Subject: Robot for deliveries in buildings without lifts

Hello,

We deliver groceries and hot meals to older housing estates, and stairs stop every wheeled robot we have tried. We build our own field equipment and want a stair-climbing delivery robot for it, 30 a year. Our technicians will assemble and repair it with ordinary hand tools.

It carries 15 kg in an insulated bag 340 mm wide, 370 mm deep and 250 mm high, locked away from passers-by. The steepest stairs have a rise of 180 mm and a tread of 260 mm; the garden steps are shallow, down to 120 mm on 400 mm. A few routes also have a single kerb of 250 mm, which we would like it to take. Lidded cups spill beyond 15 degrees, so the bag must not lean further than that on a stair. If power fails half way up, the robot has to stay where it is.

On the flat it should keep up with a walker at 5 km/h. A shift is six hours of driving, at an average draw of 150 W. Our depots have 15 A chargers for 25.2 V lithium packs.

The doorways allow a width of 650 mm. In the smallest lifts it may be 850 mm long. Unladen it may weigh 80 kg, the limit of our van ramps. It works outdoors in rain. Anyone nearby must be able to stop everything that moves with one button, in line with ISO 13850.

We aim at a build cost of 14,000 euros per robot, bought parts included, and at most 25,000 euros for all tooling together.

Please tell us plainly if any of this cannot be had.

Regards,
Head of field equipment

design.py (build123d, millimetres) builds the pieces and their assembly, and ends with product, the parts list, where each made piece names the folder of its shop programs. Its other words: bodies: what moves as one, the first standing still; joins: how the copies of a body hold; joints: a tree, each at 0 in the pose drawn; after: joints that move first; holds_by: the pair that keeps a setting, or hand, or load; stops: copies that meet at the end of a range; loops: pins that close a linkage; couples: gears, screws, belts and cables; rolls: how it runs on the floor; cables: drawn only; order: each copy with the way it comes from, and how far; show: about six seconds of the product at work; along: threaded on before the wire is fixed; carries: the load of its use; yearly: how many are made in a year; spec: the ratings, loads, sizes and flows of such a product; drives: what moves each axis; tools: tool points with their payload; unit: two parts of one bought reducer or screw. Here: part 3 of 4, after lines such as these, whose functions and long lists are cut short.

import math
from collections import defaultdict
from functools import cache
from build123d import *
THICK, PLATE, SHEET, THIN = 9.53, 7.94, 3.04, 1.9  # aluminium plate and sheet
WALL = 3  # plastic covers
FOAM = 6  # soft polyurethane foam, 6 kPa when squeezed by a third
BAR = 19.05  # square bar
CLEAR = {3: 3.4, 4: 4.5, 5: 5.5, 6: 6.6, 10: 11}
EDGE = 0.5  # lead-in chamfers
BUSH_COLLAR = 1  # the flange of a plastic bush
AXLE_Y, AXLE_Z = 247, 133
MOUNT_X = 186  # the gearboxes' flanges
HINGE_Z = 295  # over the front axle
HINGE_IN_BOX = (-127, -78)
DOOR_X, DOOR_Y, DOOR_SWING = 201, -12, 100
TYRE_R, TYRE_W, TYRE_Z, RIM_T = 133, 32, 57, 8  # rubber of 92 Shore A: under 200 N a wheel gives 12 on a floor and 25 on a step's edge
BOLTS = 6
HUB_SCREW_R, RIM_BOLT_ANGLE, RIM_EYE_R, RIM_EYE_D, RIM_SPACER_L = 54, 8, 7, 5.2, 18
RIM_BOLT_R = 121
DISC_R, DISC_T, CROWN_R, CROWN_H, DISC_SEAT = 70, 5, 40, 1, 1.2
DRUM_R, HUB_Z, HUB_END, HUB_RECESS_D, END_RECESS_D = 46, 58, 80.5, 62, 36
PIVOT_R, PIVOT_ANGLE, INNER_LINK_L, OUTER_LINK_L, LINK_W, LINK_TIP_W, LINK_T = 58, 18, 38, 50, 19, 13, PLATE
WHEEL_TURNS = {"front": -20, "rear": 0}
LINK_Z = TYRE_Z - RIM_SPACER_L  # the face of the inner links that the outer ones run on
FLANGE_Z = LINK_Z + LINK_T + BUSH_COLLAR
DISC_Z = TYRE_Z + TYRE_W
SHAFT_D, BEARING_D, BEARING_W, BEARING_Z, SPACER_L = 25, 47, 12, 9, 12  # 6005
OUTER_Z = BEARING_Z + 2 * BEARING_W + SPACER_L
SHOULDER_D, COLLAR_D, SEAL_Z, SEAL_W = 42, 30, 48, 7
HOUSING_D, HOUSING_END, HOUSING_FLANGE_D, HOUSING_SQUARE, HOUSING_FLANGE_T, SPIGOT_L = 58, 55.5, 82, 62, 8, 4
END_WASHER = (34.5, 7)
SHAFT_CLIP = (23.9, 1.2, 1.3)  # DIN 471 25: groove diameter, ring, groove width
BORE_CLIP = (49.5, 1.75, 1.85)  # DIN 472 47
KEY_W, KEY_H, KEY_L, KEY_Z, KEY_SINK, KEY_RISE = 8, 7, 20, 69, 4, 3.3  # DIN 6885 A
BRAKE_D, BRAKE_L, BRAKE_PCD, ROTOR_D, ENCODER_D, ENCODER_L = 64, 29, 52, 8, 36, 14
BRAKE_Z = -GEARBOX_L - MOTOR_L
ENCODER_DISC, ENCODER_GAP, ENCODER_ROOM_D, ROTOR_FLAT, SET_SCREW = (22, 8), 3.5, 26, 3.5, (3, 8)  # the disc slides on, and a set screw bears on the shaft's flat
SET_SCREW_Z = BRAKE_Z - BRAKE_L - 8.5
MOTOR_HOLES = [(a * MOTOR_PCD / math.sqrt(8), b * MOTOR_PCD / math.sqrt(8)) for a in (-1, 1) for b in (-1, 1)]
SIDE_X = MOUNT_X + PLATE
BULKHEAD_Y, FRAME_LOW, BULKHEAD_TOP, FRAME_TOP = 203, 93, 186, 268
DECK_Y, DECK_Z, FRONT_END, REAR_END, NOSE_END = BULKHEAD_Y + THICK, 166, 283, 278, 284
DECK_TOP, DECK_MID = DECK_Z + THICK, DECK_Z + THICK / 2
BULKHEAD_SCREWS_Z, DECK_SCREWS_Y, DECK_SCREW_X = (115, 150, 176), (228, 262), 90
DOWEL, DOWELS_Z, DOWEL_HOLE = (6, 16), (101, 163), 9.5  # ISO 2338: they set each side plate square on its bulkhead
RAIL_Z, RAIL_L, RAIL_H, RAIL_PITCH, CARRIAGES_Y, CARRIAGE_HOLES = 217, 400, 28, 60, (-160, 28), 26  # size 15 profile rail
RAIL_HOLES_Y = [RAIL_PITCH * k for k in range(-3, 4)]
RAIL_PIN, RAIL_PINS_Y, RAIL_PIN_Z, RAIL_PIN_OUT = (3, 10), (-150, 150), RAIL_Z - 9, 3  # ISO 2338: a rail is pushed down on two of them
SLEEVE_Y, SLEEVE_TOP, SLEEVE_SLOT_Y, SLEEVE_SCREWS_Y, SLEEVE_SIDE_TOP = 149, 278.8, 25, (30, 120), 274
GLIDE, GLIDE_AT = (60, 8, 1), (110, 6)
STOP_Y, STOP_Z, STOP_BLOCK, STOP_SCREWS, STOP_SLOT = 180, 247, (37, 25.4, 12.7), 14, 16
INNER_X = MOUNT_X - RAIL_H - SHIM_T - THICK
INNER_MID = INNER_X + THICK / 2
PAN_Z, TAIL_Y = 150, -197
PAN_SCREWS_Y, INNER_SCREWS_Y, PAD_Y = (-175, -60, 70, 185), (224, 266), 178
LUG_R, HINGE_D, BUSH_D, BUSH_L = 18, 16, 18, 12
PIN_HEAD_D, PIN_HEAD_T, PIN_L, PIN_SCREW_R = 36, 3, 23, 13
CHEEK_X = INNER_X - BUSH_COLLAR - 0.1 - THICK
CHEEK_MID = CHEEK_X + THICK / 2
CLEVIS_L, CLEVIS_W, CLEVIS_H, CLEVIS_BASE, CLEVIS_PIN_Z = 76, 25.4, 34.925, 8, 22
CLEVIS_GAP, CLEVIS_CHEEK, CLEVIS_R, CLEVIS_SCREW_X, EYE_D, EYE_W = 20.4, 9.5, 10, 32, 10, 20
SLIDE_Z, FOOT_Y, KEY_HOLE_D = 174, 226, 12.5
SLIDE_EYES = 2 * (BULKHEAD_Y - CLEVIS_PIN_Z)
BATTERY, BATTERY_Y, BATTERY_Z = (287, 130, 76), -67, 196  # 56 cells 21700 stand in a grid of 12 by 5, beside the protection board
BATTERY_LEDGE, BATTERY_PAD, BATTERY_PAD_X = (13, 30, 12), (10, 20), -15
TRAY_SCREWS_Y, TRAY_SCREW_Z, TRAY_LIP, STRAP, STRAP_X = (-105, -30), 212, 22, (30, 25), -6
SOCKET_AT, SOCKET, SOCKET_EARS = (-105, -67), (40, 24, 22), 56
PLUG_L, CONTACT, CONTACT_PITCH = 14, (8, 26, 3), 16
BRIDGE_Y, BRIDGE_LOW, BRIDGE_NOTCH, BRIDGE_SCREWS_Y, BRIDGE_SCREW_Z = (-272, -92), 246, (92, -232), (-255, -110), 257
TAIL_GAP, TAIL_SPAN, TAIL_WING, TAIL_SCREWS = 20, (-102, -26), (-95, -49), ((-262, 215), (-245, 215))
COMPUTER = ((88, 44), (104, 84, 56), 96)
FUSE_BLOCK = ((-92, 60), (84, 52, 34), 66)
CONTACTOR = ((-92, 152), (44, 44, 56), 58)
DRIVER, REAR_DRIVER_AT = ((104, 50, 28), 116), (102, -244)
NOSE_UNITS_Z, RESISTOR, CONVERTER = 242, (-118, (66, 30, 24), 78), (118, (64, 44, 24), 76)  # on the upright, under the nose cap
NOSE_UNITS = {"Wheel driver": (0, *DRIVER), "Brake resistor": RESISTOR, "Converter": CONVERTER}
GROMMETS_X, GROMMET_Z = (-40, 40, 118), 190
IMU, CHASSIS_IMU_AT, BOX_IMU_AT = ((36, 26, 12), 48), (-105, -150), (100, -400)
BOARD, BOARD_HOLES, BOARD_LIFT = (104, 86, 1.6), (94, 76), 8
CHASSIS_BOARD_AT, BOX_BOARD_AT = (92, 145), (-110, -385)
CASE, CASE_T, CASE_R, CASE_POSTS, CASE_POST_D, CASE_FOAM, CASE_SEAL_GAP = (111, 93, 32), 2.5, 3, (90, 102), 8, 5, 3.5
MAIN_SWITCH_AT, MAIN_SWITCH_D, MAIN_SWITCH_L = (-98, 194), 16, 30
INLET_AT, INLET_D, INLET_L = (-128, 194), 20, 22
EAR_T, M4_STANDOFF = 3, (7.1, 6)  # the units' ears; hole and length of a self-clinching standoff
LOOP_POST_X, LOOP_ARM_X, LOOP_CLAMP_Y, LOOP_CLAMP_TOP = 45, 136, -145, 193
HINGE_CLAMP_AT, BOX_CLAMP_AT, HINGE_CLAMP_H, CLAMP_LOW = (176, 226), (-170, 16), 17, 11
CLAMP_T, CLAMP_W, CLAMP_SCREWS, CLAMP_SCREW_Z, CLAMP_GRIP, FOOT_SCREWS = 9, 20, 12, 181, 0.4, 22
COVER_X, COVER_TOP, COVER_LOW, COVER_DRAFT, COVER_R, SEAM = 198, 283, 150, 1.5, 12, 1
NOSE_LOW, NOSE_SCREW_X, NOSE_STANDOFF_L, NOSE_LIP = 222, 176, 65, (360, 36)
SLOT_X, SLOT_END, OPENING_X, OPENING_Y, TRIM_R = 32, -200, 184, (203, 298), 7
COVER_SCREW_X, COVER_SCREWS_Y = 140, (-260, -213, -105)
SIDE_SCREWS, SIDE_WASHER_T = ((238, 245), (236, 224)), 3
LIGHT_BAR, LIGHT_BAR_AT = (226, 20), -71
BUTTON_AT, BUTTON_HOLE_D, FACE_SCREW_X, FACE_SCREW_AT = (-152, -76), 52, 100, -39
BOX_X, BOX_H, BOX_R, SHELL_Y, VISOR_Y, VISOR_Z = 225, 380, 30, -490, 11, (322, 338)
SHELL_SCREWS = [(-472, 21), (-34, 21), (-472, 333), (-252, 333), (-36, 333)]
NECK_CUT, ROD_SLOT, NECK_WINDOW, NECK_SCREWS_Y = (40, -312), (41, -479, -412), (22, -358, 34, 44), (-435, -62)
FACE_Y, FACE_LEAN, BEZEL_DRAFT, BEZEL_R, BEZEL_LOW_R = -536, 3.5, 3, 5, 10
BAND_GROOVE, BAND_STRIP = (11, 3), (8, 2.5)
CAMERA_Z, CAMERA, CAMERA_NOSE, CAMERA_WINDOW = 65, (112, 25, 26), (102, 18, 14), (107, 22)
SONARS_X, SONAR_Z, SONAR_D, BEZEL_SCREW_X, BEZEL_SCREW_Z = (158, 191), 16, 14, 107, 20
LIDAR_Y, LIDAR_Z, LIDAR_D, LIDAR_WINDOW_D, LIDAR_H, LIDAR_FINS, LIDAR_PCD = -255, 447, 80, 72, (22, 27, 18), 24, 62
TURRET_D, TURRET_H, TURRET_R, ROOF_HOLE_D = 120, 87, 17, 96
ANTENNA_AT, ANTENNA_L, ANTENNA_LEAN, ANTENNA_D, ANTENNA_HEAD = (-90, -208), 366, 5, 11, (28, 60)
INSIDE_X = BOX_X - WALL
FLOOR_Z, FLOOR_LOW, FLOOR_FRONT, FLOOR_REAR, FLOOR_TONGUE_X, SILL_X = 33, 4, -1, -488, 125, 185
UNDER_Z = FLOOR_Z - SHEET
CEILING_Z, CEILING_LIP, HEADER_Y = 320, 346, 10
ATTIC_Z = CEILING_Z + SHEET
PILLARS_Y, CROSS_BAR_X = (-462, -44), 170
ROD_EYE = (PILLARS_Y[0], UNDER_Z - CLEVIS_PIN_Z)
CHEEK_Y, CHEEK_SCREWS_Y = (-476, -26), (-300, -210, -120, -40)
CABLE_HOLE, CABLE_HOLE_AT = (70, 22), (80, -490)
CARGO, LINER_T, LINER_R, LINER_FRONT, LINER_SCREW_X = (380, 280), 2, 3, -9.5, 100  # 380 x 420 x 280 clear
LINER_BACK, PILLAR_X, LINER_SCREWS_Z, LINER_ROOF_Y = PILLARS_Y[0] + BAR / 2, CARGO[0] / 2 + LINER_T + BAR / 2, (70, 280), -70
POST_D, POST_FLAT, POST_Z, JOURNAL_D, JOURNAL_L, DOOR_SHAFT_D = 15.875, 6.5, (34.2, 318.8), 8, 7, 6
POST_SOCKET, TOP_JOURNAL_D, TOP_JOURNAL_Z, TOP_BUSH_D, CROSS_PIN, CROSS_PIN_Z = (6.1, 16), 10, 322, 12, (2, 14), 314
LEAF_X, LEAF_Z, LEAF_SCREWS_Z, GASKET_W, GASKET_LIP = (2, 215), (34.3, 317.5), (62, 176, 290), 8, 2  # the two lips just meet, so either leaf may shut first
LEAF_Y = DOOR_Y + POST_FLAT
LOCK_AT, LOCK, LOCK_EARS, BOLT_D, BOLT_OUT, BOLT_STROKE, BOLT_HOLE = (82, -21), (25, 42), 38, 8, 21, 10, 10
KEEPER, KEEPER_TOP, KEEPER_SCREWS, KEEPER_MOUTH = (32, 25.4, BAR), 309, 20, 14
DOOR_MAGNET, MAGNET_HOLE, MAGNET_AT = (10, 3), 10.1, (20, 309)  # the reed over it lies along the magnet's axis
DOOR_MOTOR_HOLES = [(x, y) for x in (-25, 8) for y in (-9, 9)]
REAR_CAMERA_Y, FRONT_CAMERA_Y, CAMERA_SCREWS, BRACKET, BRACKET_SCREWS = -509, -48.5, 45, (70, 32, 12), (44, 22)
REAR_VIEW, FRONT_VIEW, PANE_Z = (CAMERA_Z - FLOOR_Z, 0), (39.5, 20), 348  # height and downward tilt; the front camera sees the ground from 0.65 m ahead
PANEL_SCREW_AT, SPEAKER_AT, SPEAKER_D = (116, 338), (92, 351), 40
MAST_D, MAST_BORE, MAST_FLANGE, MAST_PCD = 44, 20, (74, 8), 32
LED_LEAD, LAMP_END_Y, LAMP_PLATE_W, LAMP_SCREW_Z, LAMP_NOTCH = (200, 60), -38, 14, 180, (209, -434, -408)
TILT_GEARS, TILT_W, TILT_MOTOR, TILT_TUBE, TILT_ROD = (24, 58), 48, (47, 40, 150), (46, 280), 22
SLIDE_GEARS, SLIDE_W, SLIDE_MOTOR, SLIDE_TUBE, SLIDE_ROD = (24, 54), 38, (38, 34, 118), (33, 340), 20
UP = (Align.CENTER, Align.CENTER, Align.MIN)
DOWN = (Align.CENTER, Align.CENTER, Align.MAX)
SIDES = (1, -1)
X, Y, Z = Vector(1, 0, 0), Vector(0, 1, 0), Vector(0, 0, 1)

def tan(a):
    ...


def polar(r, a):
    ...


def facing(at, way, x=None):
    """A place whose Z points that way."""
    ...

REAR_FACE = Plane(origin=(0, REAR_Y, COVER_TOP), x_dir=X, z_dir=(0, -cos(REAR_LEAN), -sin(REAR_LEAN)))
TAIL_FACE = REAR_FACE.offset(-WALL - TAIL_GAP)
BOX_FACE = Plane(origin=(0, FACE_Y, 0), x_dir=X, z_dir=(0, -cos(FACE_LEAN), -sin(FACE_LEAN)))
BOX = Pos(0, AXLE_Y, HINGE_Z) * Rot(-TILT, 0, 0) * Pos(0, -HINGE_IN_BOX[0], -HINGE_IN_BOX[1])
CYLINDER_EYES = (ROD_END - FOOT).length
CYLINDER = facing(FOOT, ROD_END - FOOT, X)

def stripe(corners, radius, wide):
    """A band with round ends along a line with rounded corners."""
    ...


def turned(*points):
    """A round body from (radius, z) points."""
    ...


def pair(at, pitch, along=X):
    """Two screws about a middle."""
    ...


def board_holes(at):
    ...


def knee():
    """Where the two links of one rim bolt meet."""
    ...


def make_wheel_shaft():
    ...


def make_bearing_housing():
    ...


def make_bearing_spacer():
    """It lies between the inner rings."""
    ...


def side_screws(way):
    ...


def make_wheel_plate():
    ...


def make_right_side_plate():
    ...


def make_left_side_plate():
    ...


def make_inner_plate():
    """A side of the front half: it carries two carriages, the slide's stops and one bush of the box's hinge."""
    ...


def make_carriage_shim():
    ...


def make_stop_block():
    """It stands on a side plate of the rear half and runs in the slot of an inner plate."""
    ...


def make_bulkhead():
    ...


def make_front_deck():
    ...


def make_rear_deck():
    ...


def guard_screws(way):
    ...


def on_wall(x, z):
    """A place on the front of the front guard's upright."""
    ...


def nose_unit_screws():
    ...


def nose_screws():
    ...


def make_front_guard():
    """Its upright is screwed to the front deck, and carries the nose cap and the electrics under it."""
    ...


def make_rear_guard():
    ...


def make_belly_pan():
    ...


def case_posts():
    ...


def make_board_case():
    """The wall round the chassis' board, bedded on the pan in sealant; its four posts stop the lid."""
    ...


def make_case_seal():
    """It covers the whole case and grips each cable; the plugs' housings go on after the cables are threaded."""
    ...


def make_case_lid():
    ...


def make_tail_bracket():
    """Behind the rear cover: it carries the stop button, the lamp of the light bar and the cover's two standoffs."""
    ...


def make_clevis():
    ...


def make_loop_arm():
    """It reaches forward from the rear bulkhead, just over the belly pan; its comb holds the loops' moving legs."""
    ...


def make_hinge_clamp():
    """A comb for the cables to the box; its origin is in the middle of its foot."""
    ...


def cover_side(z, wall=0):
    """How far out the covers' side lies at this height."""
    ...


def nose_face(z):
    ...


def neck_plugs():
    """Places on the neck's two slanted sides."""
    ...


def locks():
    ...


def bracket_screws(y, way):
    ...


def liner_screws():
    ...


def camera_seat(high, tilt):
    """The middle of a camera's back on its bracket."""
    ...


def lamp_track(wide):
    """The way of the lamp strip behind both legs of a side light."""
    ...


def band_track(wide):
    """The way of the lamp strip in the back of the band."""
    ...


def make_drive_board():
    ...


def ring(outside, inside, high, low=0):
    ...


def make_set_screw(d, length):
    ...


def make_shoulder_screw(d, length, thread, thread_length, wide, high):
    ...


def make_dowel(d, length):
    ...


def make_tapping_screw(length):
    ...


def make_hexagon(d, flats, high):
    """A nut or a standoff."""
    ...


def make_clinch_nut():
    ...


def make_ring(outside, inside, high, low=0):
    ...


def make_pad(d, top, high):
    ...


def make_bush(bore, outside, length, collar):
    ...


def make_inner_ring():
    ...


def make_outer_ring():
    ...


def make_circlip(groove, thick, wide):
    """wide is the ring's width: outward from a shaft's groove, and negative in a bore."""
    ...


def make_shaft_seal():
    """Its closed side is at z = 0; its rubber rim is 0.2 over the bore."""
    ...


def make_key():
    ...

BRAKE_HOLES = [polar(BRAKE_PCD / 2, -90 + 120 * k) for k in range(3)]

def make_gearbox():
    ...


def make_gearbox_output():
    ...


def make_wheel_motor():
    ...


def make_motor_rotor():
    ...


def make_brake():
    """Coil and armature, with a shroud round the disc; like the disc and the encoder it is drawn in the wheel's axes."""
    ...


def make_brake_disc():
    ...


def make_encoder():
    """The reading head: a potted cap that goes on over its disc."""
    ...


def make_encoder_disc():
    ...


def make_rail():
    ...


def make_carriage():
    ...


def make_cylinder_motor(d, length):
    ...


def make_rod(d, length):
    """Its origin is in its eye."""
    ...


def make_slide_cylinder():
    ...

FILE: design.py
@cache
def make_door_motor():
    with BuildPart() as motor:
        with BuildSketch(), Locations((-8.5, 0)):
            RectangleRounded(46, 32, 3)
        extrude(amount=-25)
        Cylinder(10 / 2, 0.8, align=UP)
        with Locations(facing((-31.5, 0, -12.5), -X)):
            Cylinder(24.4 / 2, 31, align=UP)
            Cylinder(5, 33.4, align=UP)
        Hole(DOOR_SHAFT_D / 2 + 0.05)
        with Locations(*DOOR_MOTOR_HOLES):
            Cylinder(3 / 2, 5, align=DOWN, mode=Mode.SUBTRACT)
    return motor.part


@cache
def make_door_motor_shaft():
    r = DOOR_SHAFT_D / 2
    with BuildPart() as shaft:
        add(turned((0, -25), (r, -25), (r, 14 - EDGE), (r - EDGE, 14), (0, 14)))
        with Locations(facing((0, 0, ATTIC_Z - CROSS_PIN_Z), X)):
            Hole(CROSS_PIN[0] / 2)
    return shaft.part


@cache
def make_lock():
    d, high = LOCK
    with BuildPart() as lock:
        with BuildSketch():
            SlotCenterToCenter(LOCK_EARS, 12)
            with Locations(*pair((0, 0), LOCK_EARS)):
                Circle(CLEAR[4] / 2, mode=Mode.SUBTRACT)
        extrude(amount=EAR_T)
        Cylinder(d / 2, high, align=UP)
        Cylinder(BOLT_D / 2 + 0.05, high - 6, align=UP, mode=Mode.SUBTRACT)
        with Locations((0, 0, EAR_T)):
            Cylinder(BOLT_D / 2 + 1.05, high - 6 - EAR_T, align=UP, mode=Mode.SUBTRACT)
    return lock.part


@cache
def make_lock_bolt():
    r, top = BOLT_D / 2, LOCK[1] - 6 - BOLT_STROKE
    return turned((0, -BOLT_OUT), (r - 1.5, -BOLT_OUT), (r, 1.5 - BOLT_OUT), (r, EAR_T), (r + 1, EAR_T), (r + 1, top), (0, top))


# ---- Bought: electrics and sensors

@cache
def make_module(size, pitch, along="X", fins=0, hole=4):
    """A cased unit on two ears."""
    with BuildPart() as unit:
        Box(*size, align=UP)
        fillet(unit.edges().filter_by(Axis.Z), 3)
        with BuildSketch():
            SlotCenterToCenter(pitch, 3 * hole, rotation=0 if along == "X" else 90)
            with Locations(*pair((0, 0), pitch, X if along == "X" else Y)):
                Circle(CLEAR[hole] / 2, mode=Mode.SUBTRACT)
        extrude(amount=EAR_T)
        if fins:
            with Locations((0, 0, size[2])), GridLocations(size[0] / (fins + 1), 1, fins, 1):
                Box(size[0] / (fins + 1) / 2, size[1], 6, align=DOWN, mode=Mode.SUBTRACT)
    return unit.part


@cache
def make_battery():
    with BuildPart() as pack:
        Box(*BATTERY, align=UP)
        fillet(pack.edges(), 4)
        with Locations(*pair((0, 0, BATTERY[2]), 170)):
            Box(20, 42, 20, align=DOWN, mode=Mode.SUBTRACT)  # finger holds, in the grid's four spare places
        with Locations(*pair((0, 0, BATTERY[2]), BATTERY[0] - BATTERY_LEDGE[0])):
            Box(*BATTERY_LEDGE, align=DOWN, mode=Mode.SUBTRACT)
        with Locations((SOCKET_AT[0], SOCKET_AT[1] - BATTERY_Y)):
            Box(SOCKET[0] - 8, SOCKET[1] - 8, PLUG_L, align=DOWN)  # its plug
    return pack.part


@cache
def make_battery_socket():
    with BuildPart() as socket:
        add(make_module(SOCKET, SOCKET_EARS, hole=3))
        Box(SOCKET[0] - 6, SOCKET[1] - 6, PLUG_L - THIN + 1, align=UP, mode=Mode.SUBTRACT)
        with Locations(*pair((0, -4, PLUG_L - THIN), CONTACT_PITCH)):
            Box(*CONTACT, align=UP, mode=Mode.SUBTRACT)
    return socket.part


@cache
def make_stop_button():
    """Collar and barrel; z = 0 is the panel's front."""
    return turned((0, -13), (11, -13), (11, 0), (14.75, 0), (14.75, 11, 1.2), (9.1, 11), (9.1, 5), (0, 5))


@cache
def make_stop_head():
    with BuildPart() as head:
        add(turned((0, 10), (9, 10), (9, 20), (20, 20, 1.5), (20, 39, 7), (0, 39)))
        with Locations((0, 0, 29)), PolarLocations(20.4, 24):
            Cylinder(1.2, 20, mode=Mode.SUBTRACT)  # ribs to turn it by
        with BuildSketch(Plane.XY.offset(39)), PolarLocations(0, 3):
            add(stripe([polar(10, a) for a in (0, 35, 70)], 8, 1.6))  # the arrows that show the way to turn
        extrude(amount=-0.7, mode=Mode.SUBTRACT)
    return head.part


@cache
def make_stop_nut():
    with BuildPart() as nut:
        add(ring(29, 22, 6, -8))
        with PolarLocations(29 / 2, 12):
            Hole(1.45)
    return nut.part


@cache
def make_stop_contacts():
    with BuildPart() as contacts:
        with Locations((0, 0, -13)):
            Box(29.5, 29.5, 6, align=DOWN)
        with Locations((0, 0, -19)), GridLocations(10, 1, 2, 1):
            Box(9.7, 38, 28, align=DOWN)
    return contacts.part


@cache
def make_main_switch():
    """z = 0 is the panel's front."""
    r = MAIN_SWITCH_D / 2
    return turned((0, -MAIN_SWITCH_L), (r - 1, -MAIN_SWITCH_L), (r - 1, -18), (r, -18), (r, 0), (r + 1, 0), (r + 1, 1.5), (6.05, 1.5), (6.05, -5.5), (0, -5.5))


@cache
def make_charge_socket():
    """z = 0 is the panel's front."""
    r = INLET_D / 2
    return turned((0, -INLET_L), (r - 2, -INLET_L), (r - 2, -14), (r, -14), (r, 0), (r + 2.5, 0), (r + 2.5, 2), (r, 2), (r, 11), (r - 2, 11), (r - 2, 4), (0, 4))


@cache
def make_charge_cap():
    r = INLET_D / 2
    return turned((r, 3), (r + 2, 3), (r + 2, 13, 1.5), (0, 13), (0, 11), (r, 11))


@cache
def make_block(size):
    with BuildPart() as block:
        Box(*size, align=UP)
    return block.part


@cache
def make_side_strip():
    with BuildPart() as strip:
        with BuildSketch(Plane.YZ):
            add(lamp_track(BAND_STRIP[0]))
        extrude(amount=BAND_STRIP[1] / 2, both=True)
    return strip.part


@cache
def make_band_strip():
    with BuildPart() as strip:
        extrude(band_track(BAND_STRIP[0]), amount=BAND_STRIP[1])
    return strip.part


@cache
def make_camera():
    """It looks along Z from its back."""
    with BuildPart() as camera:
        for (wide, high, deep), z in ((CAMERA, 0), (CAMERA_NOSE, CAMERA[2])):
            with BuildSketch(Plane.XY.offset(z)):
                SlotOverall(wide, high)
            extrude(amount=deep)
        with Locations((0, 0, CAMERA[2] + CAMERA_NOSE[2])), Locations(*[(x, 0) for x in (-36, -6, 10, 36)]):
            Cylinder(5, 1, align=DOWN, mode=Mode.SUBTRACT)  # lenses
        with Locations(*pair((0, 0), CAMERA_SCREWS)):
            Cylinder(3 / 2, 6, align=UP, mode=Mode.SUBTRACT)
    return camera.part


@cache
def make_sonar():
    r = SONAR_D / 2 - 0.05
    return turned((0, -WALL - 20), (r + 1.5, -WALL - 20), (r + 1.5, -WALL), (r, -WALL), (r, -EDGE), (0, -EDGE))


@cache
def make_lidar_base():
    with BuildPart() as base:
        Cylinder(LIDAR_D / 2, LIDAR_H[0], align=UP)
        with PolarLocations(LIDAR_PCD / 2, 4, 45):
            Cylinder(4 / 2, 8, align=UP, mode=Mode.SUBTRACT)
    return base.part


@cache
def make_lidar_cap():
    with BuildPart() as cap:
        Cylinder(LIDAR_D / 2, LIDAR_H[2], align=UP)
        with Locations((0, 0, 4)), PolarLocations(LIDAR_D / 2, LIDAR_FINS):
            Box(28, 4, LIDAR_H[2], align=UP, mode=Mode.SUBTRACT)
    return cap.part

@cache
def make_antenna():
    r, (wide, high) = ANTENNA_D / 2, ANTENNA_HEAD
    with BuildPart() as antenna:
        add(turned((0, -12), (6, -12), (6, 0), (12, 0), (12, 14, 3), (0, 14)))  # stud and foot
        with Locations(Location((0, 0, 8), (-ANTENNA_LEAN, 0, 0))):
            add(turned((0, 0), (r, 0), (r, ANTENNA_L - high - 16), (wide / 2, ANTENNA_L - high - 8, 3), (wide / 2, ANTENNA_L - 8, 5), (0, ANTENNA_L - 8)))
    return antenna.part


@cache
def make_speaker():
    r = SPEAKER_D / 2
    return turned((0, -2), (6, -2.4), (r - 2.6, -0.7), (r - 2.6, 0), (r, 0), (r, -1.2), (r - 3.5, -3.5), (8.5, -3.5), (8.5, -5.5), (0, -5.5))


# ---- Where every copy lies, on which body, and when it goes in
# Every screw that goes into metal is set with medium threadlocker; the thumb screws, and those through ABS, which it would crack, have a dry nylon patch.

places, bodies, joins = defaultdict(list), {"front": []}, []


def xyz(v):
    return [round(c, 3) + 0.0 for c in Vector(v)]


class Unit:
    """What is put together on one bench, in its order; places and moves are given in its frame."""

    def __init__(self, name, body, frame=Location()):
        self.name, self.body, self.frame, self.steps = name, body, frame, []

    def copy(self, name, at=Location(), body=None):
        places[name].append(self.frame * at)
        bodies.setdefault(body or self.body, []).append(f"{name}-{len(places[name])}")
        return bodies[body or self.body][-1]

    def enter(self, copies, *moves):
        """The moves lead from the place outward."""
        path = [(self.frame * Pos(move)).position - self.frame.position for move in moves]
        way = {"path": [xyz(move) for move in path]} if len(path) > 1 else {"from": xyz(path[0].normalized()), "travel": round(path[0].length)} if path else {}
        self.steps.append({"put": copies, **way})

    def put(self, name, at=Location(), *moves, body=None, join=None):
        copy = self.copy(name, at, body)
        self.enter([copy], *moves)
        if join:
            joins.append([copy, *join])
        return copy

    def take(self, unit, *moves):
        self.steps.append({"group": unit.name, "steps": unit.steps})
        self.enter(["@" + unit.name], *moves)

    def row(self, name, where, travel, body=None, join=None):
        """Small parts, each along its own axis."""
        ways = defaultdict(list)
        for at in where:
            copy = self.copy(name, at, body)
            ways[tuple(xyz(at.z_axis.direction))].append(copy)
            if join:
                joins.append([copy, *join])
        for way, copies in ways.items():
            self.enter(copies, Vector(way) * travel)
        return [copy for copies in ways.values() for copy in copies]

    def screws(self, kind, d, length, where, body=None, clear=2):
        return self.row(f"{kind} screw M{d}x{length}", where, length + clear, body)

    def clinch(self, sheet, where):
        """Self-clinching nuts behind a sheet; each place is on its front, where a screw goes in."""
        self.row("Clinch nut", [at * facing((0, 0, -SHEET), -Z) for at in where], 5, join=(sheet, "press"))

    def module(self, name, at, size, pitch, along, length):
        self.put(name, at, at.z_axis.direction * 40)
        self.screws("Button", 4, length, [at * Pos(p + Z * EAR_T) for p in pair((0, 0), pitch, along)])

    def cable_clamp(self, x, y, z):
        """A comb on the inner face of a plate, screwed from its outer one."""
        self.put("Hinge clamp", Pos(x, y, z), X * -10)
        self.row("Clamp screw", [facing(p, X) for p in pair((x + THICK, y, z), FOOT_SCREWS, Y)], 18)

    def board(self, at, z, sheet):
        self.row("Standoff", [Pos(p + Z * (z - SHEET)) for p in board_holes(at)], -10, join=(sheet, "press"))


def wheel_name(way, side):
    return f"{'front' if way > 0 else 'rear'} {'right' if side > 0 else 'left'} wheel"


def axle(way, side, turn=0):
    return facing((side * MOUNT_X, way * AXLE_Y, AXLE_Z), X * side, Y * side) * Rot(0, 0, side * turn)


WHEELS = [(way, side) for way in SIDES for side in SIDES]
HALF = {1: "front", -1: "rear"}


def drive_unit(way, side):
    """A plate with its gearmotor on the inside and the wheel's bearings on the outside."""
    half, wheel, frame = HALF[way], wheel_name(way, side), axle(way, side)
    rotor, spun = wheel + " rotor", Rot(0, 0, side * WHEEL_TURNS[HALF[way]])
    motor = Unit(wheel + " gearmotor", half, frame)
    motor.enter([motor.copy("Gearbox"), motor.copy("Wheel motor"), motor.copy("Gearbox output", spun, wheel), motor.copy("Motor rotor", body=rotor)])
    motor.enter([motor.copy("Brake"), motor.copy("Brake disc", body=rotor)], Z * -45)
    motor.put("Encoder disc", Location(), Z * -12, body=rotor)
    motor.row("Encoder set screw", [facing((0, ROTOR_FLAT + SET_SCREW[1], SET_SCREW_Z), Y)], SET_SCREW[1] + 2, rotor)
    motor.put("Encoder", Location(), Z * -16)
    motor.screws("Cap", 3, 35, [facing(p + Z * (BRAKE_Z - BRAKE_L - 1), -Z) for p in BRAKE_HOLES])

    spindle = Unit(wheel + " spindle", wheel, frame)
    shaft = spindle.put("Wheel shaft", spun)
    for z in (OUTER_Z - BEARING_W, BEARING_Z):
        spindle.enter([spindle.copy("Bearing outer ring", Pos(0, 0, z), half), inner := spindle.copy("Bearing inner ring", Pos(0, 0, z))], Z * -45)
        joins.append([inner, shaft, "press"])
        if z > BEARING_Z:
            spindle.put("Bearing spacer", Pos(0, 0, z - SPACER_L), Z * -35)
    spindle.put("Shaft circlip", Pos(0, 0, BEARING_Z - SHAFT_CLIP[1]), Z * -10, join=(shaft, "snap"))
    bearings = Unit(wheel + " bearings", half, frame)
    housing = bearings.put("Bearing housing")
    bearings.take(spindle, Z * 55)
    bearings.put("Bore circlip", Pos(0, 0, OUTER_Z), Z * 40, join=(housing, "snap"))
    bearings.put("Shaft seal", facing((0, 0, SEAL_Z + SEAL_W), -Z), Z * 35, join=(housing, "press"))
    bearings.put("Key", spun * facing((SHAFT_D / 2 - KEY_SINK, 0, KEY_Z), X, Z), spun.x_axis.direction * 10, body=wheel)

    unit = Unit(wheel + " drive", half)
    if way > 0:
        plate = unit.put("Wheel plate", Pos(MOUNT_X if side > 0 else -SIDE_X, 0, 0))
        unit.row("Cover washer", [facing((side * SIDE_X, y, z), X * side) for y, z in SIDE_SCREWS], 5, join=(plate, "glue"))
    else:
        plate = unit.put("Right side plate" if side > 0 else "Left side plate", Pos(side * MOUNT_X, 0, 0))
        unit.row("Rail pin", [facing((side * (MOUNT_X + RAIL_PIN[1] - RAIL_PIN_OUT), y, RAIL_PIN_Z), X * -side) for y in RAIL_PINS_Y], 12, join=(plate, "press"))
        rail = facing((side * MOUNT_X, 0, RAIL_Z), X * -side, Y)
        unit.put("Rail", rail, X * (-side * 20))
        unit.screws("Cap", 4, 16, [rail * Pos(x, 0, 9.7) for x in RAIL_HOLES_Y])
        for y in CARRIAGES_Y:
            unit.put("Carriage", rail * Pos(y, 0, 0), Y * (RAIL_L / 2 + 35 - y), body="front")
    unit.take(motor, X * (-side * 40))
    unit.take(bearings, X * (side * 35))
    unit.screws("Cap", 5, 25, [frame * Pos(x, y, PLATE + HOUSING_FLANGE_T) for x, y in MOTOR_HOLES])
    return unit


def nose():
    """The front guard with all that its upright carries."""
    unit, switch, inlet = Unit("nose", "front"), on_wall(*MAIN_SWITCH_AT), on_wall(*INLET_AT)
    sheet, behind = unit.put("Front guard"), facing((0, 0, -SHEET), -Z)
    unit.clinch(sheet, [on_wall(*at) for at in nose_unit_screws()])
    unit.row("Grommet", [on_wall(x, GROMMET_Z) * Pos(0, 0, -SHEET / 2) for x in GROMMETS_X], 10, join=(sheet, "snap"))
    unit.enter([unit.copy("Main switch", switch), unit.copy("Main switch button", switch * Pos(0, 0, -3), "main switch")], Y * 35)
    unit.row("Main switch nut", [switch * behind], 30)
    unit.row("Charge socket", [inlet], 30)
    unit.row("Charge socket nut", [inlet * behind], 25)
    unit.row("Charge socket cap", [inlet], 15)
    for name, (x, size, pitch) in NOSE_UNITS.items():
        unit.module(name, on_wall(x, NOSE_UNITS_Z), size, pitch, X, 10)
    unit.row("Nose standoff", [on_wall(*at) for at in nose_screws()], 10)
    unit.screws("Button", 4, 10, [on_wall(*at) * behind for at in nose_screws()])
    return unit


def close_axle(unit, way):
    """Both drives and their guard go on to a deck and its bulkhead."""
    for side in SIDES:
        unit.take(drive_unit(way, side), X * (side * 190))
        unit.screws("Cap", 5, 20, [facing((side * SIDE_X, y, z), X * side) for y, z in side_screws(way)])
    if way > 0:
        unit.take(nose(), Y * 100)
        unit.screws("Button", 4, 10, [on_wall(s * DECK_SCREW_X, DECK_MID) for s in SIDES])
    else:
        unit.put("Rear guard", Location(), Z * -90)
    unit.screws("Button", 4, 10, [facing((x, y, FRAME_LOW - SHEET), -Z) for x, y in guard_screws(way)])


def open_axle(unit, way):
    y = way * (BULKHEAD_Y + THICK / 2)
    unit.put("Front deck" if way > 0 else "Rear deck")
    bulkhead = unit.put("Bulkhead", Pos(0, y, 0), Y * (-way * 20))
    unit.row("Dowel", [facing((s * (MOUNT_X - DOWEL_HOLE + 1), y, z), X * s) for s in SIDES for z in DOWELS_Z], 12, join=(bulkhead, "press"))
    unit.screws("Cap", 5, 20, [facing(p, Y * -way) for p in pair((0, way * BULKHEAD_Y, DECK_MID), 2 * DECK_SCREW_X)])


def clevis_screws(at):
    return [at * Pos(p) for p in pair((0, 0, CLEVIS_BASE), 2 * CLEVIS_SCREW_X)]


def clevis_pin(at):
    return [at * facing((-CLEVIS_GAP / 2, 0, CLEVIS_PIN_Z), X)]


def slide_clevis(way):
    return facing((0, way * BULKHEAD_Y, SLIDE_Z), Y * -way, X)


def mount_board(unit, at, z):
    unit.put("Drive board", Pos(*at, z + BOARD_LIFT - SHEET), Z * 40)
    unit.screws("Button", 3, 6, [Pos(p + Z * (z + BOARD_LIFT - SHEET + BOARD[2])) for p in board_holes(at)])


def rear_half():
    half = Unit("rear half", "rear")
    open_axle(half, -1)
    half.put("Clevis", slide_clevis(-1), Y * 20)
    half.screws("Cap", 5, 16, clevis_screws(slide_clevis(-1)))
    half.put("Loop arm", Pos(LOOP_ARM_X, LOOP_CLAMP_Y, 0), Y * 10)
    half.row("Clamp screw", [facing(p, -Y) for p in pair((LOOP_ARM_X, -DECK_Y, CLAMP_SCREW_Z), CLAMP_SCREWS)], 18)
    close_axle(half, -1)
    tail = Unit("tail", "rear", TAIL_FACE.location)
    bracket, button = tail.put("Tail bracket", tail.frame.inverse()), Pos(*BUTTON_AT)
    tail.clinch(bracket, [tail.frame.inverse() * facing((s * MOUNT_X, y, z), X * s) for s in SIDES for y, z in TAIL_SCREWS])
    tail.enter([tail.copy("Stop button", button), tail.copy("Stop button head", button, "stop button")], Z * 20)
    tail.put("Stop button nut", button * Pos(0, 0, 2 - SHEET), Z * -15)
    tail.put("Stop button contacts", button, Z * -15)
    tail.put("Tail lamp", Pos(0, LIGHT_BAR_AT), Z * 15, join=(bracket, "glue"))
    tail.row("Cover standoff", [Pos(p) for p in pair((0, FACE_SCREW_AT), 2 * FACE_SCREW_X)], 10)
    tail.screws("Button", 4, 10, [facing(p, -Z) for p in pair((0, FACE_SCREW_AT, -SHEET), 2 * FACE_SCREW_X)])
    half.take(tail, Y * -70)
    half.screws("Countersunk", 4, 14, [facing((s * SIDE_X, y, z), X * s) for s in SIDES for y, z in TAIL_SCREWS])
    return half


def chassis():
    robot = Unit("robot", "front")
    open_axle(robot, 1)
    for s in SIDES:
        plate = robot.put("Inner plate", Pos(s * INNER_MID, 0, 0), Z * 50)
        robot.row("Hinge bush", [facing((s * INNER_X, AXLE_Y, HINGE_Z), X * -s)], 15, join=(plate, "press"))
        robot.row("Cover pad", [facing((s * INNER_MID, PAD_Y, COVER_TOP - WALL - 3), -Z)], -5, join=(plate, "glue"))
    robot.screws("Countersunk", 5, 20, [facing((s * INNER_MID, y, DECK_Z), -Z) for s in SIDES for y in INNER_SCREWS_Y])
    robot.cable_clamp(INNER_X, *HINGE_CLAMP_AT)
    robot.put("Clevis", slide_clevis(1), Y * -20)
    robot.screws("Cap", 5, 16, clevis_screws(slide_clevis(1)))
    close_axle(robot, 1)
    robot.take(rear_half(), Y * -420)
    robot.enter([robot.copy("Carriage shim", facing((s * (INNER_X + THICK), y, RAIL_Z), X * s, Y)) for s in SIDES for y in CARRIAGES_Y], Z * 80)
    robot.screws("Cap", 4, 14, [facing((s * INNER_X, y + a * CARRIAGE_HOLES / 2, RAIL_Z + b * CARRIAGE_HOLES / 2), X * -s) for s in SIDES for y in CARRIAGES_Y for a in SIDES for b in SIDES])
    for s in SIDES:
        robot.put("Stop block", Location((s * MOUNT_X, STOP_Y, STOP_Z), (0, 0, 90 - 90 * s)), X * (-s * 40), body="rear")
        robot.screws("Countersunk", 5, 20, [facing(p, X * s) for p in pair((s * SIDE_X, STOP_Y, STOP_Z), STOP_SCREWS, Y)], "rear")
    slide = facing((0, -SLIDE_EYES / 2, SLIDE_Z), Y, X)
    robot.enter([robot.copy("Slide cylinder", slide, "rear"), robot.copy("Slide motor", slide * Pos(-SLIDE_MOTOR[0], 0, SLIDE_GEARS[1]), "rear"),
                 robot.copy("Slide rod", slide * Pos(0, 0, SLIDE_EYES))], Z * 130)
    for way in SIDES:
        robot.row("Clevis pin", clevis_pin(slide_clevis(way)), 46, HALF[way])

    pan = Unit("belly pan", "front")
    sheet = pan.put("Belly pan")
    pan.board(CHASSIS_BOARD_AT, PAN_Z, sheet)
    units = [("Computer", *COMPUTER, Y), ("Fuse block", *FUSE_BLOCK, Y), ("Contactor", *CONTACTOR, Y), ("Inertial sensor", CHASSIS_IMU_AT, *IMU, X)]
    pan.clinch(sheet, [Pos(p) for _, at, _, pitch, along in units for p in pair((*at, PAN_Z), pitch, along)])
    mount_board(pan, CHASSIS_BOARD_AT, PAN_Z)
    for name, at, size, pitch, along in units:
        pan.module(name, Pos(*at, PAN_Z), size, pitch, along, 8)
    case, lid = Pos(*CHASSIS_BOARD_AT, PAN_Z), Unit("case lid", "front", Pos(*CHASSIS_BOARD_AT, PAN_Z + CASE[2] + CASE_SEAL_GAP))
    pan.put("Board case", case, Z * 30, join=(sheet, "glue"))
    lid.put("Case seal", Location(), Z * -10, join=(lid.put("Case lid"), "glue"))
    pan.take(lid, Z * 15)
    pan.row("Post screw", [lid.frame * Pos(p + Z * WALL) for p in case_posts()], 12)
    robot.take(pan, Z * -70)
    robot.screws("Button", 4, 12, [facing((s * INNER_MID, y, PAN_Z - SHEET), -Z) for s in SIDES for y in PAN_SCREWS_Y])
    robot.put("Loop post", Pos(0, LOOP_CLAMP_Y, 0), X * 5, Z * 130)
    robot.row("Post screw", [facing(p, -Z) for p in pair((LOOP_POST_X, LOOP_CLAMP_Y, PAN_Z - SHEET), CLAMP_SCREWS)], 12)

    tray, socket = Unit("battery tray", "front"), facing((*SOCKET_AT, BATTERY_Z - THIN), -Z, X)
    sheet = tray.put("Battery tray")
    tray.row("Stud", [socket * Pos(p) for p in pair((0, 0, -THIN), SOCKET_EARS)], -12, join=(sheet, "press"))
    tray.enter([tray.copy("Battery socket", socket), *[tray.copy("Battery contact", socket * Pos(p)) for p in pair((0, -4, PLUG_L - THIN), CONTACT_PITCH)]], Z * -20)
    tray.row("Socket nut", [socket * Pos(p) for p in pair((0, 0, EAR_T), SOCKET_EARS)], 10)
    robot.take(tray, Z * 120)
    robot.screws("Button", 4, 8, [facing((s * (INNER_X - THIN), y, TRAY_SCREW_Z), X * -s) for s in SIDES for y in TRAY_SCREWS_Y])
    robot.put("Battery", Pos(0, BATTERY_Y, BATTERY_Z), Z * 100)
    for s in SIDES:
        strap = Unit(f"{'right' if s > 0 else 'left'} battery strap", "front", Location((s * INNER_MID, BATTERY_Y, FRAME_TOP), (0, 0, 90 - 90 * s)))
        strap.put("Battery pad", Pos(BATTERY_PAD_X, 0), Z * -10, join=(strap.put("Battery strap"), "glue"))
        robot.take(strap, Z * 20)
    robot.row("Thumb screw", [Pos(p) for p in pair((0, BATTERY_Y, FRAME_TOP + SHEET), 2 * INNER_MID)], 15)

    bridge = Unit("bridge", "rear")
    sheet, under_cover = bridge.put("Cover bridge"), facing((*REAR_DRIVER_AT, COVER_TOP - WALL), -Z, X)
    bridge.clinch(sheet, [Pos(s * COVER_SCREW_X, y, COVER_TOP - WALL) for s in SIDES for y in COVER_SCREWS_Y]
                  + [facing((s * MOUNT_X, y, BRIDGE_SCREW_Z), X * s) for s in SIDES for y in BRIDGE_SCREWS_Y])
    bridge.row("Driver standoff", [under_cover * Pos(p) for p in pair((0, 0), DRIVER[1])], -10, join=(sheet, "press"))
    bridge.module("Wheel driver", under_cover * Pos(0, 0, M4_STANDOFF[1]), *DRIVER, X, 8)
    robot.take(bridge, Z * 50)
    sleeve = Unit("sleeve", "rear")
    sleeve.clinch(sleeve.put("Sleeve"), [facing((s * MOUNT_X, y, BRIDGE_SCREW_Z), X * s) for s in SIDES for y in SLEEVE_SCREWS_Y])
    robot.take(sleeve, Z * 50)
    robot.screws("Countersunk", 4, 14, [facing((s * SIDE_X, y, BRIDGE_SCREW_Z), X * s) for s in SIDES for y in BRIDGE_SCREWS_Y + SLEEVE_SCREWS_Y], "rear")

    lid = Unit("front cover", "front")
    cover = lid.put("Front cover")
    lid.row("Glide pad", [facing((s * GLIDE_AT[0], GLIDE_AT[1], COVER_TOP - WALL), -Z, X) for s in SIDES], 5, join=(cover, "glue"))
    robot.take(lid, Z * 180)
    robot.screws("Button", 4, 12, [facing((s * cover_side(z - 4), y, z), X * s) for s in SIDES for y, z in SIDE_SCREWS])
    lid = Unit("nose cap", "front")
    cover = lid.put("Nose cap")
    lid.put("Nose lip", Pos(0, OPENING_Y[1] + 1, COVER_TOP - WALL), Z * -10, join=(cover, "glue"))
    lid.row("Cover washer", [on_wall(*at) * Pos(0, 0, NOSE_STANDOFF_L) for at in nose_screws()], -10, join=(cover, "glue"))
    robot.take(lid, Y * 60)
    robot.screws("Button", 4, 12, [facing((x, nose_face(z - 4), z), Y) for x, z in nose_screws()])
    lid = Unit("rear cover", "rear")
    cover = lid.put("Rear cover")
    lid.put("Slot trim", Pos(0, 0, COVER_TOP - WALL), Z * -30, join=(cover, "glue"))
    lid.put("Light bar", REAR_FACE.location * Pos(0, LIGHT_BAR_AT), REAR_FACE.z_dir * 10, join=(cover, "glue"))
    robot.take(lid, Y * -26, Z * 25, Y * -20, Z * 200)
    robot.screws("Button", 4, 8, [Pos(s * COVER_SCREW_X, y, COVER_TOP) for s in SIDES for y in COVER_SCREWS_Y], "rear")
    robot.screws("Button", 4, 10, [REAR_FACE.location * Pos(p) for p in pair((0, FACE_SCREW_AT), 2 * FACE_SCREW_X)], "rear")
    return robot


ROD_CLEVIS = facing((0, ROD_EYE[0], UNDER_Z), -Z, X)


def add_cylinder(robot):
    unit, foot = Unit("tilt cylinder", "cylinder"), Pos(0, FOOT_Y, DECK_TOP)
    unit.enter([unit.copy("Tilt cylinder", CYLINDER), unit.copy("Tilt motor", CYLINDER * Pos(0, TILT_MOTOR[0], TILT_GEARS[1])), unit.copy("Tilt rod", CYLINDER * Pos(0, 0, CYLINDER_EYES), "rod")])
    for at, body in ((foot, "front"), (BOX * ROD_CLEVIS, "box")):
        unit.put("Clevis", at, at.z_axis.direction * -35, body=body)
        unit.row("Clevis pin", clevis_pin(at), 46, body)
    robot.take(unit, Z * 150)
    robot.screws("Cap", 5, 16, clevis_screws(foot))


def camera_unit(name, bracket, at, view):
    unit, back = Unit(name, "box", BOX * at), camera_seat(*view)
    unit.put(bracket)
    unit.put("Depth camera", back, Y * 20)
    unit.screws("Button", 3, 8, [back * facing(p, -Z) for p in pair((0, 0, -SHEET), CAMERA_SCREWS)])
    return unit


def attic():
    top = Unit("attic", "box", BOX)
    ceiling = top.put("Ceiling")
    top.board(BOX_BOARD_AT, ATTIC_Z, ceiling)
    on_top = [*bracket_screws(FRONT_CAMERA_Y, 1), *pair(BOX_IMU_AT, IMU[1]), *[p for at in locks() for p in pair(at, LOCK_EARS)]]
    top.clinch(ceiling, [Pos(p + Z * ATTIC_Z) for p in on_top] + [facing((s * INSIDE_X, y, z), X * s) for s in SIDES for y, z in SHELL_SCREWS if z > FLOOR_Z])
    top.put("Grommet", Pos(*CABLE_HOLE_AT, ATTIC_Z - SHEET / 2), Z * 10, join=(ceiling, "snap"))
    top.row("Upper door bush", [facing(p, -Z) for p in pair((0, DOOR_Y, CEILING_Z), 2 * DOOR_X)], 10, join=(ceiling, "press"))
    top.put("Camera pane", facing((0, HEADER_Y, PANE_Z), Y, X), Y * 10, join=(ceiling, "glue"))
    top.put("Header seal", Pos(0, HEADER_Y - SHEET, 0), Y * -10, join=(ceiling, "glue"))
    top.row("Lock washer", [facing(p + Z * CEILING_Z, -Z) for p in locks()], 10, join=(ceiling, "glue"))
    top.row("Liner standoff", [facing(p, -Z) for p in pair((0, LINER_ROOF_Y, ATTIC_Z), 2 * LINER_SCREW_X)], -10, join=(ceiling, "press"))
    mount_board(top, BOX_BOARD_AT, ATTIC_Z)
    top.module("Inertial sensor", Pos(*BOX_IMU_AT, ATTIC_Z), *IMU, X, 8)
    top.put("Loudspeaker", facing((SPEAKER_AT[0], HEADER_Y - SHEET, SPEAKER_AT[1]), Y), Y * -15, join=(ceiling, "glue"))
    top.row("Door sensor", [Location((s * MAGNET_AT[0], DOOR_Y + 4, ATTIC_Z), (0, 0, 90)) for s in SIDES], 10, join=(ceiling, "glue"))
    for s, door in DOORS.items():
        at = (s * DOOR_X, DOOR_Y, ATTIC_Z)
        top.enter([top.copy("Door motor", facing(at, -Z, X * s)), top.copy("Door motor shaft", facing(at, -Z, Y), door)], Z * 40)
        top.screws("Button", 3, 6, [facing((s * (DOOR_X + a), DOOR_Y + b, CEILING_Z), -Z) for a, b in DOOR_MOTOR_HOLES])
    top.take(camera_unit("front camera", "Front camera bracket", Pos(0, FRONT_CAMERA_Y, ATTIC_Z), FRONT_VIEW), Z * 60)
    top.screws("Button", 4, 8, [Pos(p + Z * (ATTIC_Z + SHEET)) for p in bracket_screws(FRONT_CAMERA_Y, 1)])
    mast = Unit("mast", "box", BOX * Pos(0, LIDAR_Y, LIDAR_Z))
    mast.put("Lidar mast", Pos(0, 0, ATTIC_Z - LIDAR_Z))
    mast.enter([mast.copy(name, Pos(0, 0, sum(LIDAR_H[:k]))) for k, name in enumerate(("Lidar", "Lidar window", "Lidar cap"))], Z * 20)
    mast.screws("Cap", 4, 14, [facing(polar(LIDAR_PCD / 2, 45 + 90 * k) - Z * MAST_FLANGE[1], -Z) for k in range(4)])
    top.take(mast, Z * 20)
    top.screws("Button", 5, 12, [facing(polar(MAST_PCD / 2, 45 + 90 * k) + Vector(0, LIDAR_Y, CEILING_Z), -Z) for k in range(4)])
    return top


DOORS = {1: "right door", -1: "left door"}


def add_box(robot):
    robot.frame, robot.body = BOX, "box"
    neck = Unit("neck", "box", BOX)
    neck.row("Neck plug", neck_plugs(), 10, join=(neck.put("Neck cover"), "snap"))
    neck.row("Cheek", [Pos(s * CHEEK_MID, 0, 0) for s in SIDES], 120)
    neck.screws("Button", 4, 10, [facing((s * CHEEK_MID, y, 0), -Z) for s in SIDES for y in NECK_SCREWS_Y])
    neck.cable_clamp(CHEEK_X, *BOX_CLAMP_AT)
    robot.take(neck, Z * 130)
    for s in SIDES:
        hinge = facing((s * CHEEK_X, *HINGE_IN_BOX), X * s, Y * s)
        robot.put("Hinge pin", hinge, X * (-s * 30), Z * 130)
        robot.put("Button screw M4x12", hinge * facing((0, PIN_SCREW_R, -PIN_HEAD_T), -Z), X * (-s * 20), Z * 130)

    base = Unit("box floor", "box", BOX)
    floor = base.put("Box floor")
    base.clinch(floor, [Pos(p + Z * FLOOR_Z) for p in bracket_screws(REAR_CAMERA_Y, -1)] + [facing((s * INSIDE_X, y, z), X * s) for s in SIDES for y, z in SHELL_SCREWS if z < FLOOR_Z]
                + [BOX_FACE.location * Pos(p) for p in pair((0, BEZEL_SCREW_Z, -WALL), 2 * BEZEL_SCREW_X)])
    base.put("Grommet", Pos(*CABLE_HOLE_AT, FLOOR_Z - SHEET / 2), Z * 10, join=(floor, "snap"))
    base.row("Door bush", [Pos(p) for p in pair((0, DOOR_Y, FLOOR_Z), 2 * DOOR_X)], 10, join=(floor, "press"))
    base.row("Pillar", [Pos(s * PILLAR_X, y, FLOOR_Z) for s in SIDES for y in PILLARS_Y], 10)
    base.screws("Cap", 5, 16, [facing((s * PILLAR_X, y, UNDER_Z), -Z) for s in SIDES for y in PILLARS_Y])
    base.take(camera_unit("rear camera", "Camera bracket", Location((0, REAR_CAMERA_Y, FLOOR_Z), (0, 0, 180)), REAR_VIEW), Z * 20)
    base.screws("Button", 4, 8, [Pos(p + Z * (FLOOR_Z + SHEET)) for p in bracket_screws(REAR_CAMERA_Y, -1)])
    robot.take(base, Z * 50)
    robot.screws("Countersunk", 4, 12, [Pos(s * CHEEK_MID, y, FLOOR_Z) for s in SIDES for y in CHEEK_SCREWS_Y])
    robot.put("Cross bar", Pos(0, ROD_EYE[0], FLOOR_Z), Z * 30)
    robot.screws("Cap", 5, 35, [Pos(p) for p in pair((0, ROD_EYE[0], FLOOR_Z + BAR), 2 * CHEEK_MID)])
    robot.screws("Cap", 5, 25, clevis_screws(ROD_CLEVIS), clear=30)
    tub = Unit("liner", "box", BOX)
    liner = tub.put("Liner")
    for a, b in ((1, 1), (1, -1), (-1, -1), (-1, 1)):
        corner = (a * CARGO[0] / 2, LINER_BACK + LINER_T, FLOOR_Z + LINER_T + (1 + b) * CARGO[1] / 2)
        tub.put("Liner weld", facing(corner, Y, Z * b if a == b else X * a), (X * a + Z * b) * 10, join=(liner, "weld"))
    robot.take(tub, Z * 300)
    robot.screws("Button", 4, 12, [facing(p, Y) for p in pair((0, LINER_BACK + LINER_T, FLOOR_Z + BAR / 2), 2 * LINER_SCREW_X)] + liner_screws())
    posts = {}
    for s, door in DOORS.items():
        posts[s] = robot.put("Door post", Pos(s * DOOR_X, DOOR_Y, 0), Z * 15, body=door)
        x = PILLAR_X + BAR / 2
        plate = robot.put("Lamp plate", Pos(s * (x + THIN / 2), 0, 0), X * (s * 15))
        robot.screws("Button", 3, 8, [facing((s * (x + THIN), y, LAMP_SCREW_Z), X * s) for y in PILLARS_Y])
        robot.put("Side lamp", Pos(s * (x + THIN + BAND_STRIP[1] / 2), 0, 0), X * (s * 15), join=(plate, "glue"))
    robot.take(attic(), Z * 35)
    robot.screws("Cap", 5, 16, [Pos(s * PILLAR_X, y, ATTIC_Z) for s in SIDES for y in PILLARS_Y])
    robot.screws("Button", 4, 8, [facing(p, -Z) for p in pair((0, LINER_ROOF_Y, FLOOR_Z + LINER_T + CARGO[1]), 2 * LINER_SCREW_X)])
    for s, door in DOORS.items():
        robot.row("Cross pin", [facing((s * DOOR_X, LEAF_Y, CROSS_PIN_Z), Y)], 16, door, (posts[s], "press"))
        unit, turn, keeper = Unit(door, door, BOX), Rot(0, 0, 90 - 90 * s), Vector(s * LOCK_AT[0], LEAF_Y, KEEPER_TOP - BAR / 2)
        leaf = unit.put("Door leaf", Pos(0, LEAF_Y + SHEET / 2) * turn)
        unit.row("Magnet", [facing((s * MAGNET_AT[0], LEAF_Y + DOOR_MAGNET[1], MAGNET_AT[1]), -Y)], 8, join=(leaf, "glue"))
        unit.put("Door gasket", Pos(0, LEAF_Y - FOAM / 2) * turn, Y * -10, join=(leaf, "glue"))
        unit.put("Keeper", Pos(keeper), Y * -10)
        unit.screws("Button", 4, 10, [facing(p, Y) for p in pair(keeper + Y * SHEET, KEEPER_SCREWS)])
        robot.take(unit, Y * 45)
        robot.screws("Button", 4, 16, [facing((s * DOOR_X, LEAF_Y + SHEET, z), Y) for z in LEAF_SCREWS_Z], door)
        lock = Pos(s * LOCK_AT[0], LOCK_AT[1], ATTIC_Z)
        robot.enter([robot.copy("Lock", lock), robot.copy("Lock bolt", lock, door + " lock")], Z * 80)
        robot.screws("Button", 4, 8, [lock * Pos(p) for p in pair((0, 0, EAR_T), LOCK_EARS)])

    end, face = Unit("bezel", "box", BOX), BOX_FACE.location
    bezel = end.put("Bezel")
    end.row("Ultrasonic sensor", [face * Pos(s * x, SONAR_Z) for s in SIDES for x in SONARS_X], -30, join=(bezel, "glue"))
    for name in ("Band lamp", "Light band", "Rear panel"):
        end.put(name, face, BOX_FACE.z_dir * 20, join=(bezel, "glue"))
    end.put("Seam gasket", Pos(0, SHELL_Y - SEAM, 0), Y * 10, join=(bezel, "glue"))
    end.put("Camera seal", Pos(0, FACE_Y - (CAMERA_Z - CAMERA_WINDOW[1] / 2) * tan(FACE_LEAN), CAMERA_Z), Y * 10, join=(bezel, "glue"))
    robot.take(end, Y * -80)
    robot.screws("Button", 4, 10, [face * Pos(p) for p in pair((0, BEZEL_SCREW_Z), 2 * BEZEL_SCREW_X)])
    robot.row("Panel screw", [face * facing(p, -Z) for p in pair((0, PANEL_SCREW_AT[1], -WALL - SHEET), 2 * PANEL_SCREW_AT[0])], 15)

    hood = Unit("shell", "box", BOX)
    shell = hood.put("Box shell")
    for s in SIDES:
        hood.put("Side light", Pos(s * (BOX_X - WALL / 2), 0, 0), X * (s * 10), join=(shell, "glue"))
    turret = hood.put("Turret", Pos(0, LIDAR_Y, BOX_H), Z * 15, join=(shell, "glue"))
    hood.put("Lidar seal", Pos(0, LIDAR_Y, BOX_H + TURRET_H - WALL), Z * -100, join=(turret, "glue"))
    hood.put("Antenna", Pos(*ANTENNA_AT, BOX_H), Z * 20)
    hood.row("Antenna nut", [facing((*ANTENNA_AT, BOX_H - WALL), -Z)], 15)
    robot.take(hood, Z * 520)
    robot.screws("Button", 4, 10, [facing((s * BOX_X, y, z), X * s) for s in SIDES for y, z in SHELL_SCREWS])

def add_wheel(robot, way, side):
    """A left wheel is a right one with its tyre and links turned over."""
    name = wheel_name(way, side)
    robot.frame, robot.body = axle(way, side, WHEEL_TURNS[HALF[way]]), name
    pivot, joint, bolt = [Vector(p.X, side * p.Y) for p in (polar(PIVOT_R, PIVOT_ANGLE), knee(), polar(RIM_BOLT_R, RIM_BOLT_ANGLE))]
    around = lambda *where: [Rot(0, 0, 360 / BOLTS * k) * at for at in where for k in range(BOLTS)]
    wheel = Unit(name, name, robot.frame)
    wheel.put("Hub")
    wheel.put("Tyre", facing((0, 0, TYRE_Z + TYRE_W / 2), Z * side, X), Z * 40)
    wheel.row("Rim bolt", around(Pos(bolt + Z * DISC_Z)), 45)
    wheel.row("Rim spacer", around(facing(bolt + Z * TYRE_Z, -Z)), 15)
    for k, turn in enumerate(around(Location()), 1):
        arm, under = Unit(f"{name} links {k}", name, wheel.frame * turn), LINK_Z - BUSH_COLLAR
        outer = arm.put("Outer link", facing(joint + Z * (under - LINK_T), Z, bolt - joint))
        arm.row("Link bush", [Pos(joint + Z * under)], 10, join=(outer, "press"))
        arm.row("Rim bush", [Pos(bolt + Z * under)], 10, join=(outer, "press"))
        inner = arm.put("Inner link", facing(pivot + Z * LINK_Z, Z, joint - pivot), Z * 10)
        arm.row("Link bush", [Pos(pivot + Z * (LINK_Z + LINK_T))], 10, join=(inner, "press"))
        arm.row("Link pin", [facing(joint + Z * LINK_Z, -Z)], 20)
        wheel.take(arm, Z * -20)
    wheel.row("Link pin", around(facing(pivot + Z * FLANGE_Z, -Z)), 20)
    wheel.row("Rim pin", around(facing(bolt + Z * LINK_Z, -Z)), 20)
    robot.take(wheel, Z * 50)
    robot.row("End washer", [Pos(0, 0, HUB_END)], 15)
    robot.screws("Countersunk", 10, 25, [Pos(0, 0, HUB_END + END_WASHER[1])])
    robot.put("Hub disc", Pos(0, 0, DISC_Z), Z * 15)
    robot.screws("Countersunk", 6, 45, around(Pos(HUB_SCREW_R, 0, DISC_Z + DISC_T)))


robot = chassis()
add_cylinder(robot)
add_box(robot)
for corner in WHEELS:
    add_wheel(robot, *corner)


if __name__ == "__main__":
    assembly = Compound(children=[
        *[at * make_front_deck() for at in places["Front deck"]],  # Front deck
        *[at * make_bulkhead() for at in places["Bulkhead"]],  # Bulkhead
        *[at * make_dowel(*DOWEL) for at in places["Dowel"]],  # Dowel
        *[at * make_inner_plate() for at in places["Inner plate"]],  # Inner plate
        *[at * make_bush(HINGE_D + 0.04, BUSH_D, BUSH_L, 24) for at in places["Hinge bush"]],  # Hinge bush
        *[at * make_pad(9, 7.6, -3) for at in places["Cover pad"]],  # Cover pad
        *[at * make_hinge_clamp() for at in places["Hinge clamp"]],  # Hinge clamp
        *[at * make_tapping_screw(16) for at in places["Clamp screw"]],  # Clamp screw
        *[at * make_main_switch() for at in places["Main switch"]],  # Main switch
        *[at * make_pad(12, 12, 4.5) for at in places["Main switch button"]],  # Main switch button
        *[at * make_hexagon(MAIN_SWITCH_D, 19, 3.5) for at in places["Main switch nut"]],  # Main switch nut
        *[at * make_charge_socket() for at in places["Charge socket"]],  # Charge socket
        *[at * make_charge_cap() for at in places["Charge socket cap"]],  # Charge socket cap
        *[at * make_hexagon(INLET_D, 24, 4) for at in places["Charge socket nut"]],  # Charge socket nut
        *[at * make_clevis() for at in places["Clevis"]],  # Clevis
        *[at * make_gearbox() for at in places["Gearbox"]],  # Gearbox
        *[at * make_wheel_motor() for at in places["Wheel motor"]],  # Wheel motor
        *[at * make_gearbox_output() for at in places["Gearbox output"]],  # Gearbox output
        *[at * make_motor_rotor() for at in places["Motor rotor"]],  # Motor rotor
        *[at * make_brake() for at in places["Brake"]],  # Brake
        *[at * make_brake_disc() for at in places["Brake disc"]],  # Brake disc
        *[at * make_encoder() for at in places["Encoder"]],  # Encoder
        *[at * make_encoder_disc() for at in places["Encoder disc"]],  # Encoder disc
        *[at * make_set_screw(*SET_SCREW) for at in places["Encoder set screw"]],  # Encoder set screw
        *[at * make_bearing_housing() for at in places["Bearing housing"]],  # Bearing housing
        *[at * make_inner_ring() for at in places["Bearing inner ring"]],  # Bearing inner ring
        *[at * make_outer_ring() for at in places["Bearing outer ring"]],  # Bearing outer ring
        *[at * make_bearing_spacer() for at in places["Bearing spacer"]],  # Bearing spacer
        *[at * make_circlip(*BORE_CLIP[:2], -4.4) for at in places["Bore circlip"]],  # Bore circlip
        *[at * make_wheel_shaft() for at in places["Wheel shaft"]],  # Wheel shaft
        *[at * make_circlip(*SHAFT_CLIP[:2], 3) for at in places["Shaft circlip"]],  # Shaft circlip
        *[at * make_shaft_seal() for at in places["Shaft seal"]],  # Shaft seal
        *[at * make_key() for at in places["Key"]],  # Key
        *[at * make_wheel_plate() for at in places["Wheel plate"]],  # Wheel plate
        *[at * make_ring(12, CLEAR[4], SIDE_WASHER_T) for at in places["Cover washer"]],  # Cover washer
        *[at * make_front_guard() for at in places["Front guard"]],  # Front guard
        *[at * make_hexagon(4, 7, NOSE_STANDOFF_L) for at in places["Nose standoff"]],  # Nose standoff
        *[at * make_rear_deck() for at in places["Rear deck"]],  # Rear deck
        *[at * make_loop_arm() for at in places["Loop arm"]],  # Loop arm
        *[at * make_right_side_plate() for at in places["Right side plate"]],  # Right side plate
        *[at * make_rail() for at in places["Rail"]],  # Rail
        *[at * make_dowel(*RAIL_PIN) for at in places["Rail pin"]],  # Rail pin
        *[at * make_carriage() for at in places["Carriage"]],  # Carriage
        *[at * make_carriage_shim() for at in places["Carriage shim"]],  # Carriage shim
        *[at * make_left_side_plate() for at in places["Left side plate"]],  # Left side plate
        *[at * make_rear_guard() for at in places["Rear guard"]],  # Rear guard
        *[at * make_tail_bracket() for at in places["Tail bracket"]],  # Tail bracket
        *[at * make_clinch_nut() for at in places["Clinch nut"]],  # Clinch nut
        *[at * make_stop_button() for at in places["Stop button"]],  # Stop button
        *[at * make_stop_head() for at in places["Stop button head"]],  # Stop button head
        *[at * make_stop_nut() for at in places["Stop button nut"]],  # Stop button nut
        *[at * make_stop_contacts() for at in places["Stop button contacts"]],  # Stop button contacts
        *[at * make_block((220, 14, 12)) for at in places["Tail lamp"]],  # Tail lamp
        *[at * make_hexagon(4, 7, TAIL_GAP) for at in places["Cover standoff"]],  # Cover standoff
        *[at * make_stop_block() for at in places["Stop block"]],  # Stop block
        *[at * make_slide_cylinder() for at in places["Slide cylinder"]],  # Slide cylinder
        *[at * make_cylinder_motor(SLIDE_MOTOR[1], SLIDE_MOTOR[2] - SLIDE_GEARS[1]) for at in places["Slide motor"]],  # Slide motor
        *[at * make_rod(SLIDE_ROD, SLIDE_EYES - SLIDE_GEARS[1]) for at in places["Slide rod"]],  # Slide rod
        *[at * make_shoulder_screw(EYE_D, 30, 8, 13, 16, 7) for at in places["Clevis pin"]],  # Clevis pin
        *[at * make_belly_pan() for at in places["Belly pan"]],  # Belly pan
        *[at * make_ring(4.2, 3, BOARD_LIFT) for at in places["Standoff"]],  # Standoff
        *[at * make_drive_board() for at in places["Drive board"]],  # Drive board
        *[at * make_board_case() for at in places["Board case"]],  # Board case
        *[at * make_case_seal() for at in places["Case seal"]],  # Case seal
        *[at * make_case_lid() for at in places["Case lid"]],  # Case lid
        *[at * make_module(*COMPUTER[1:], "Y", 12) for at in places["Computer"]],  # Computer
        *[at * make_module(*FUSE_BLOCK[1:], "Y") for at in places["Fuse block"]],  # Fuse block
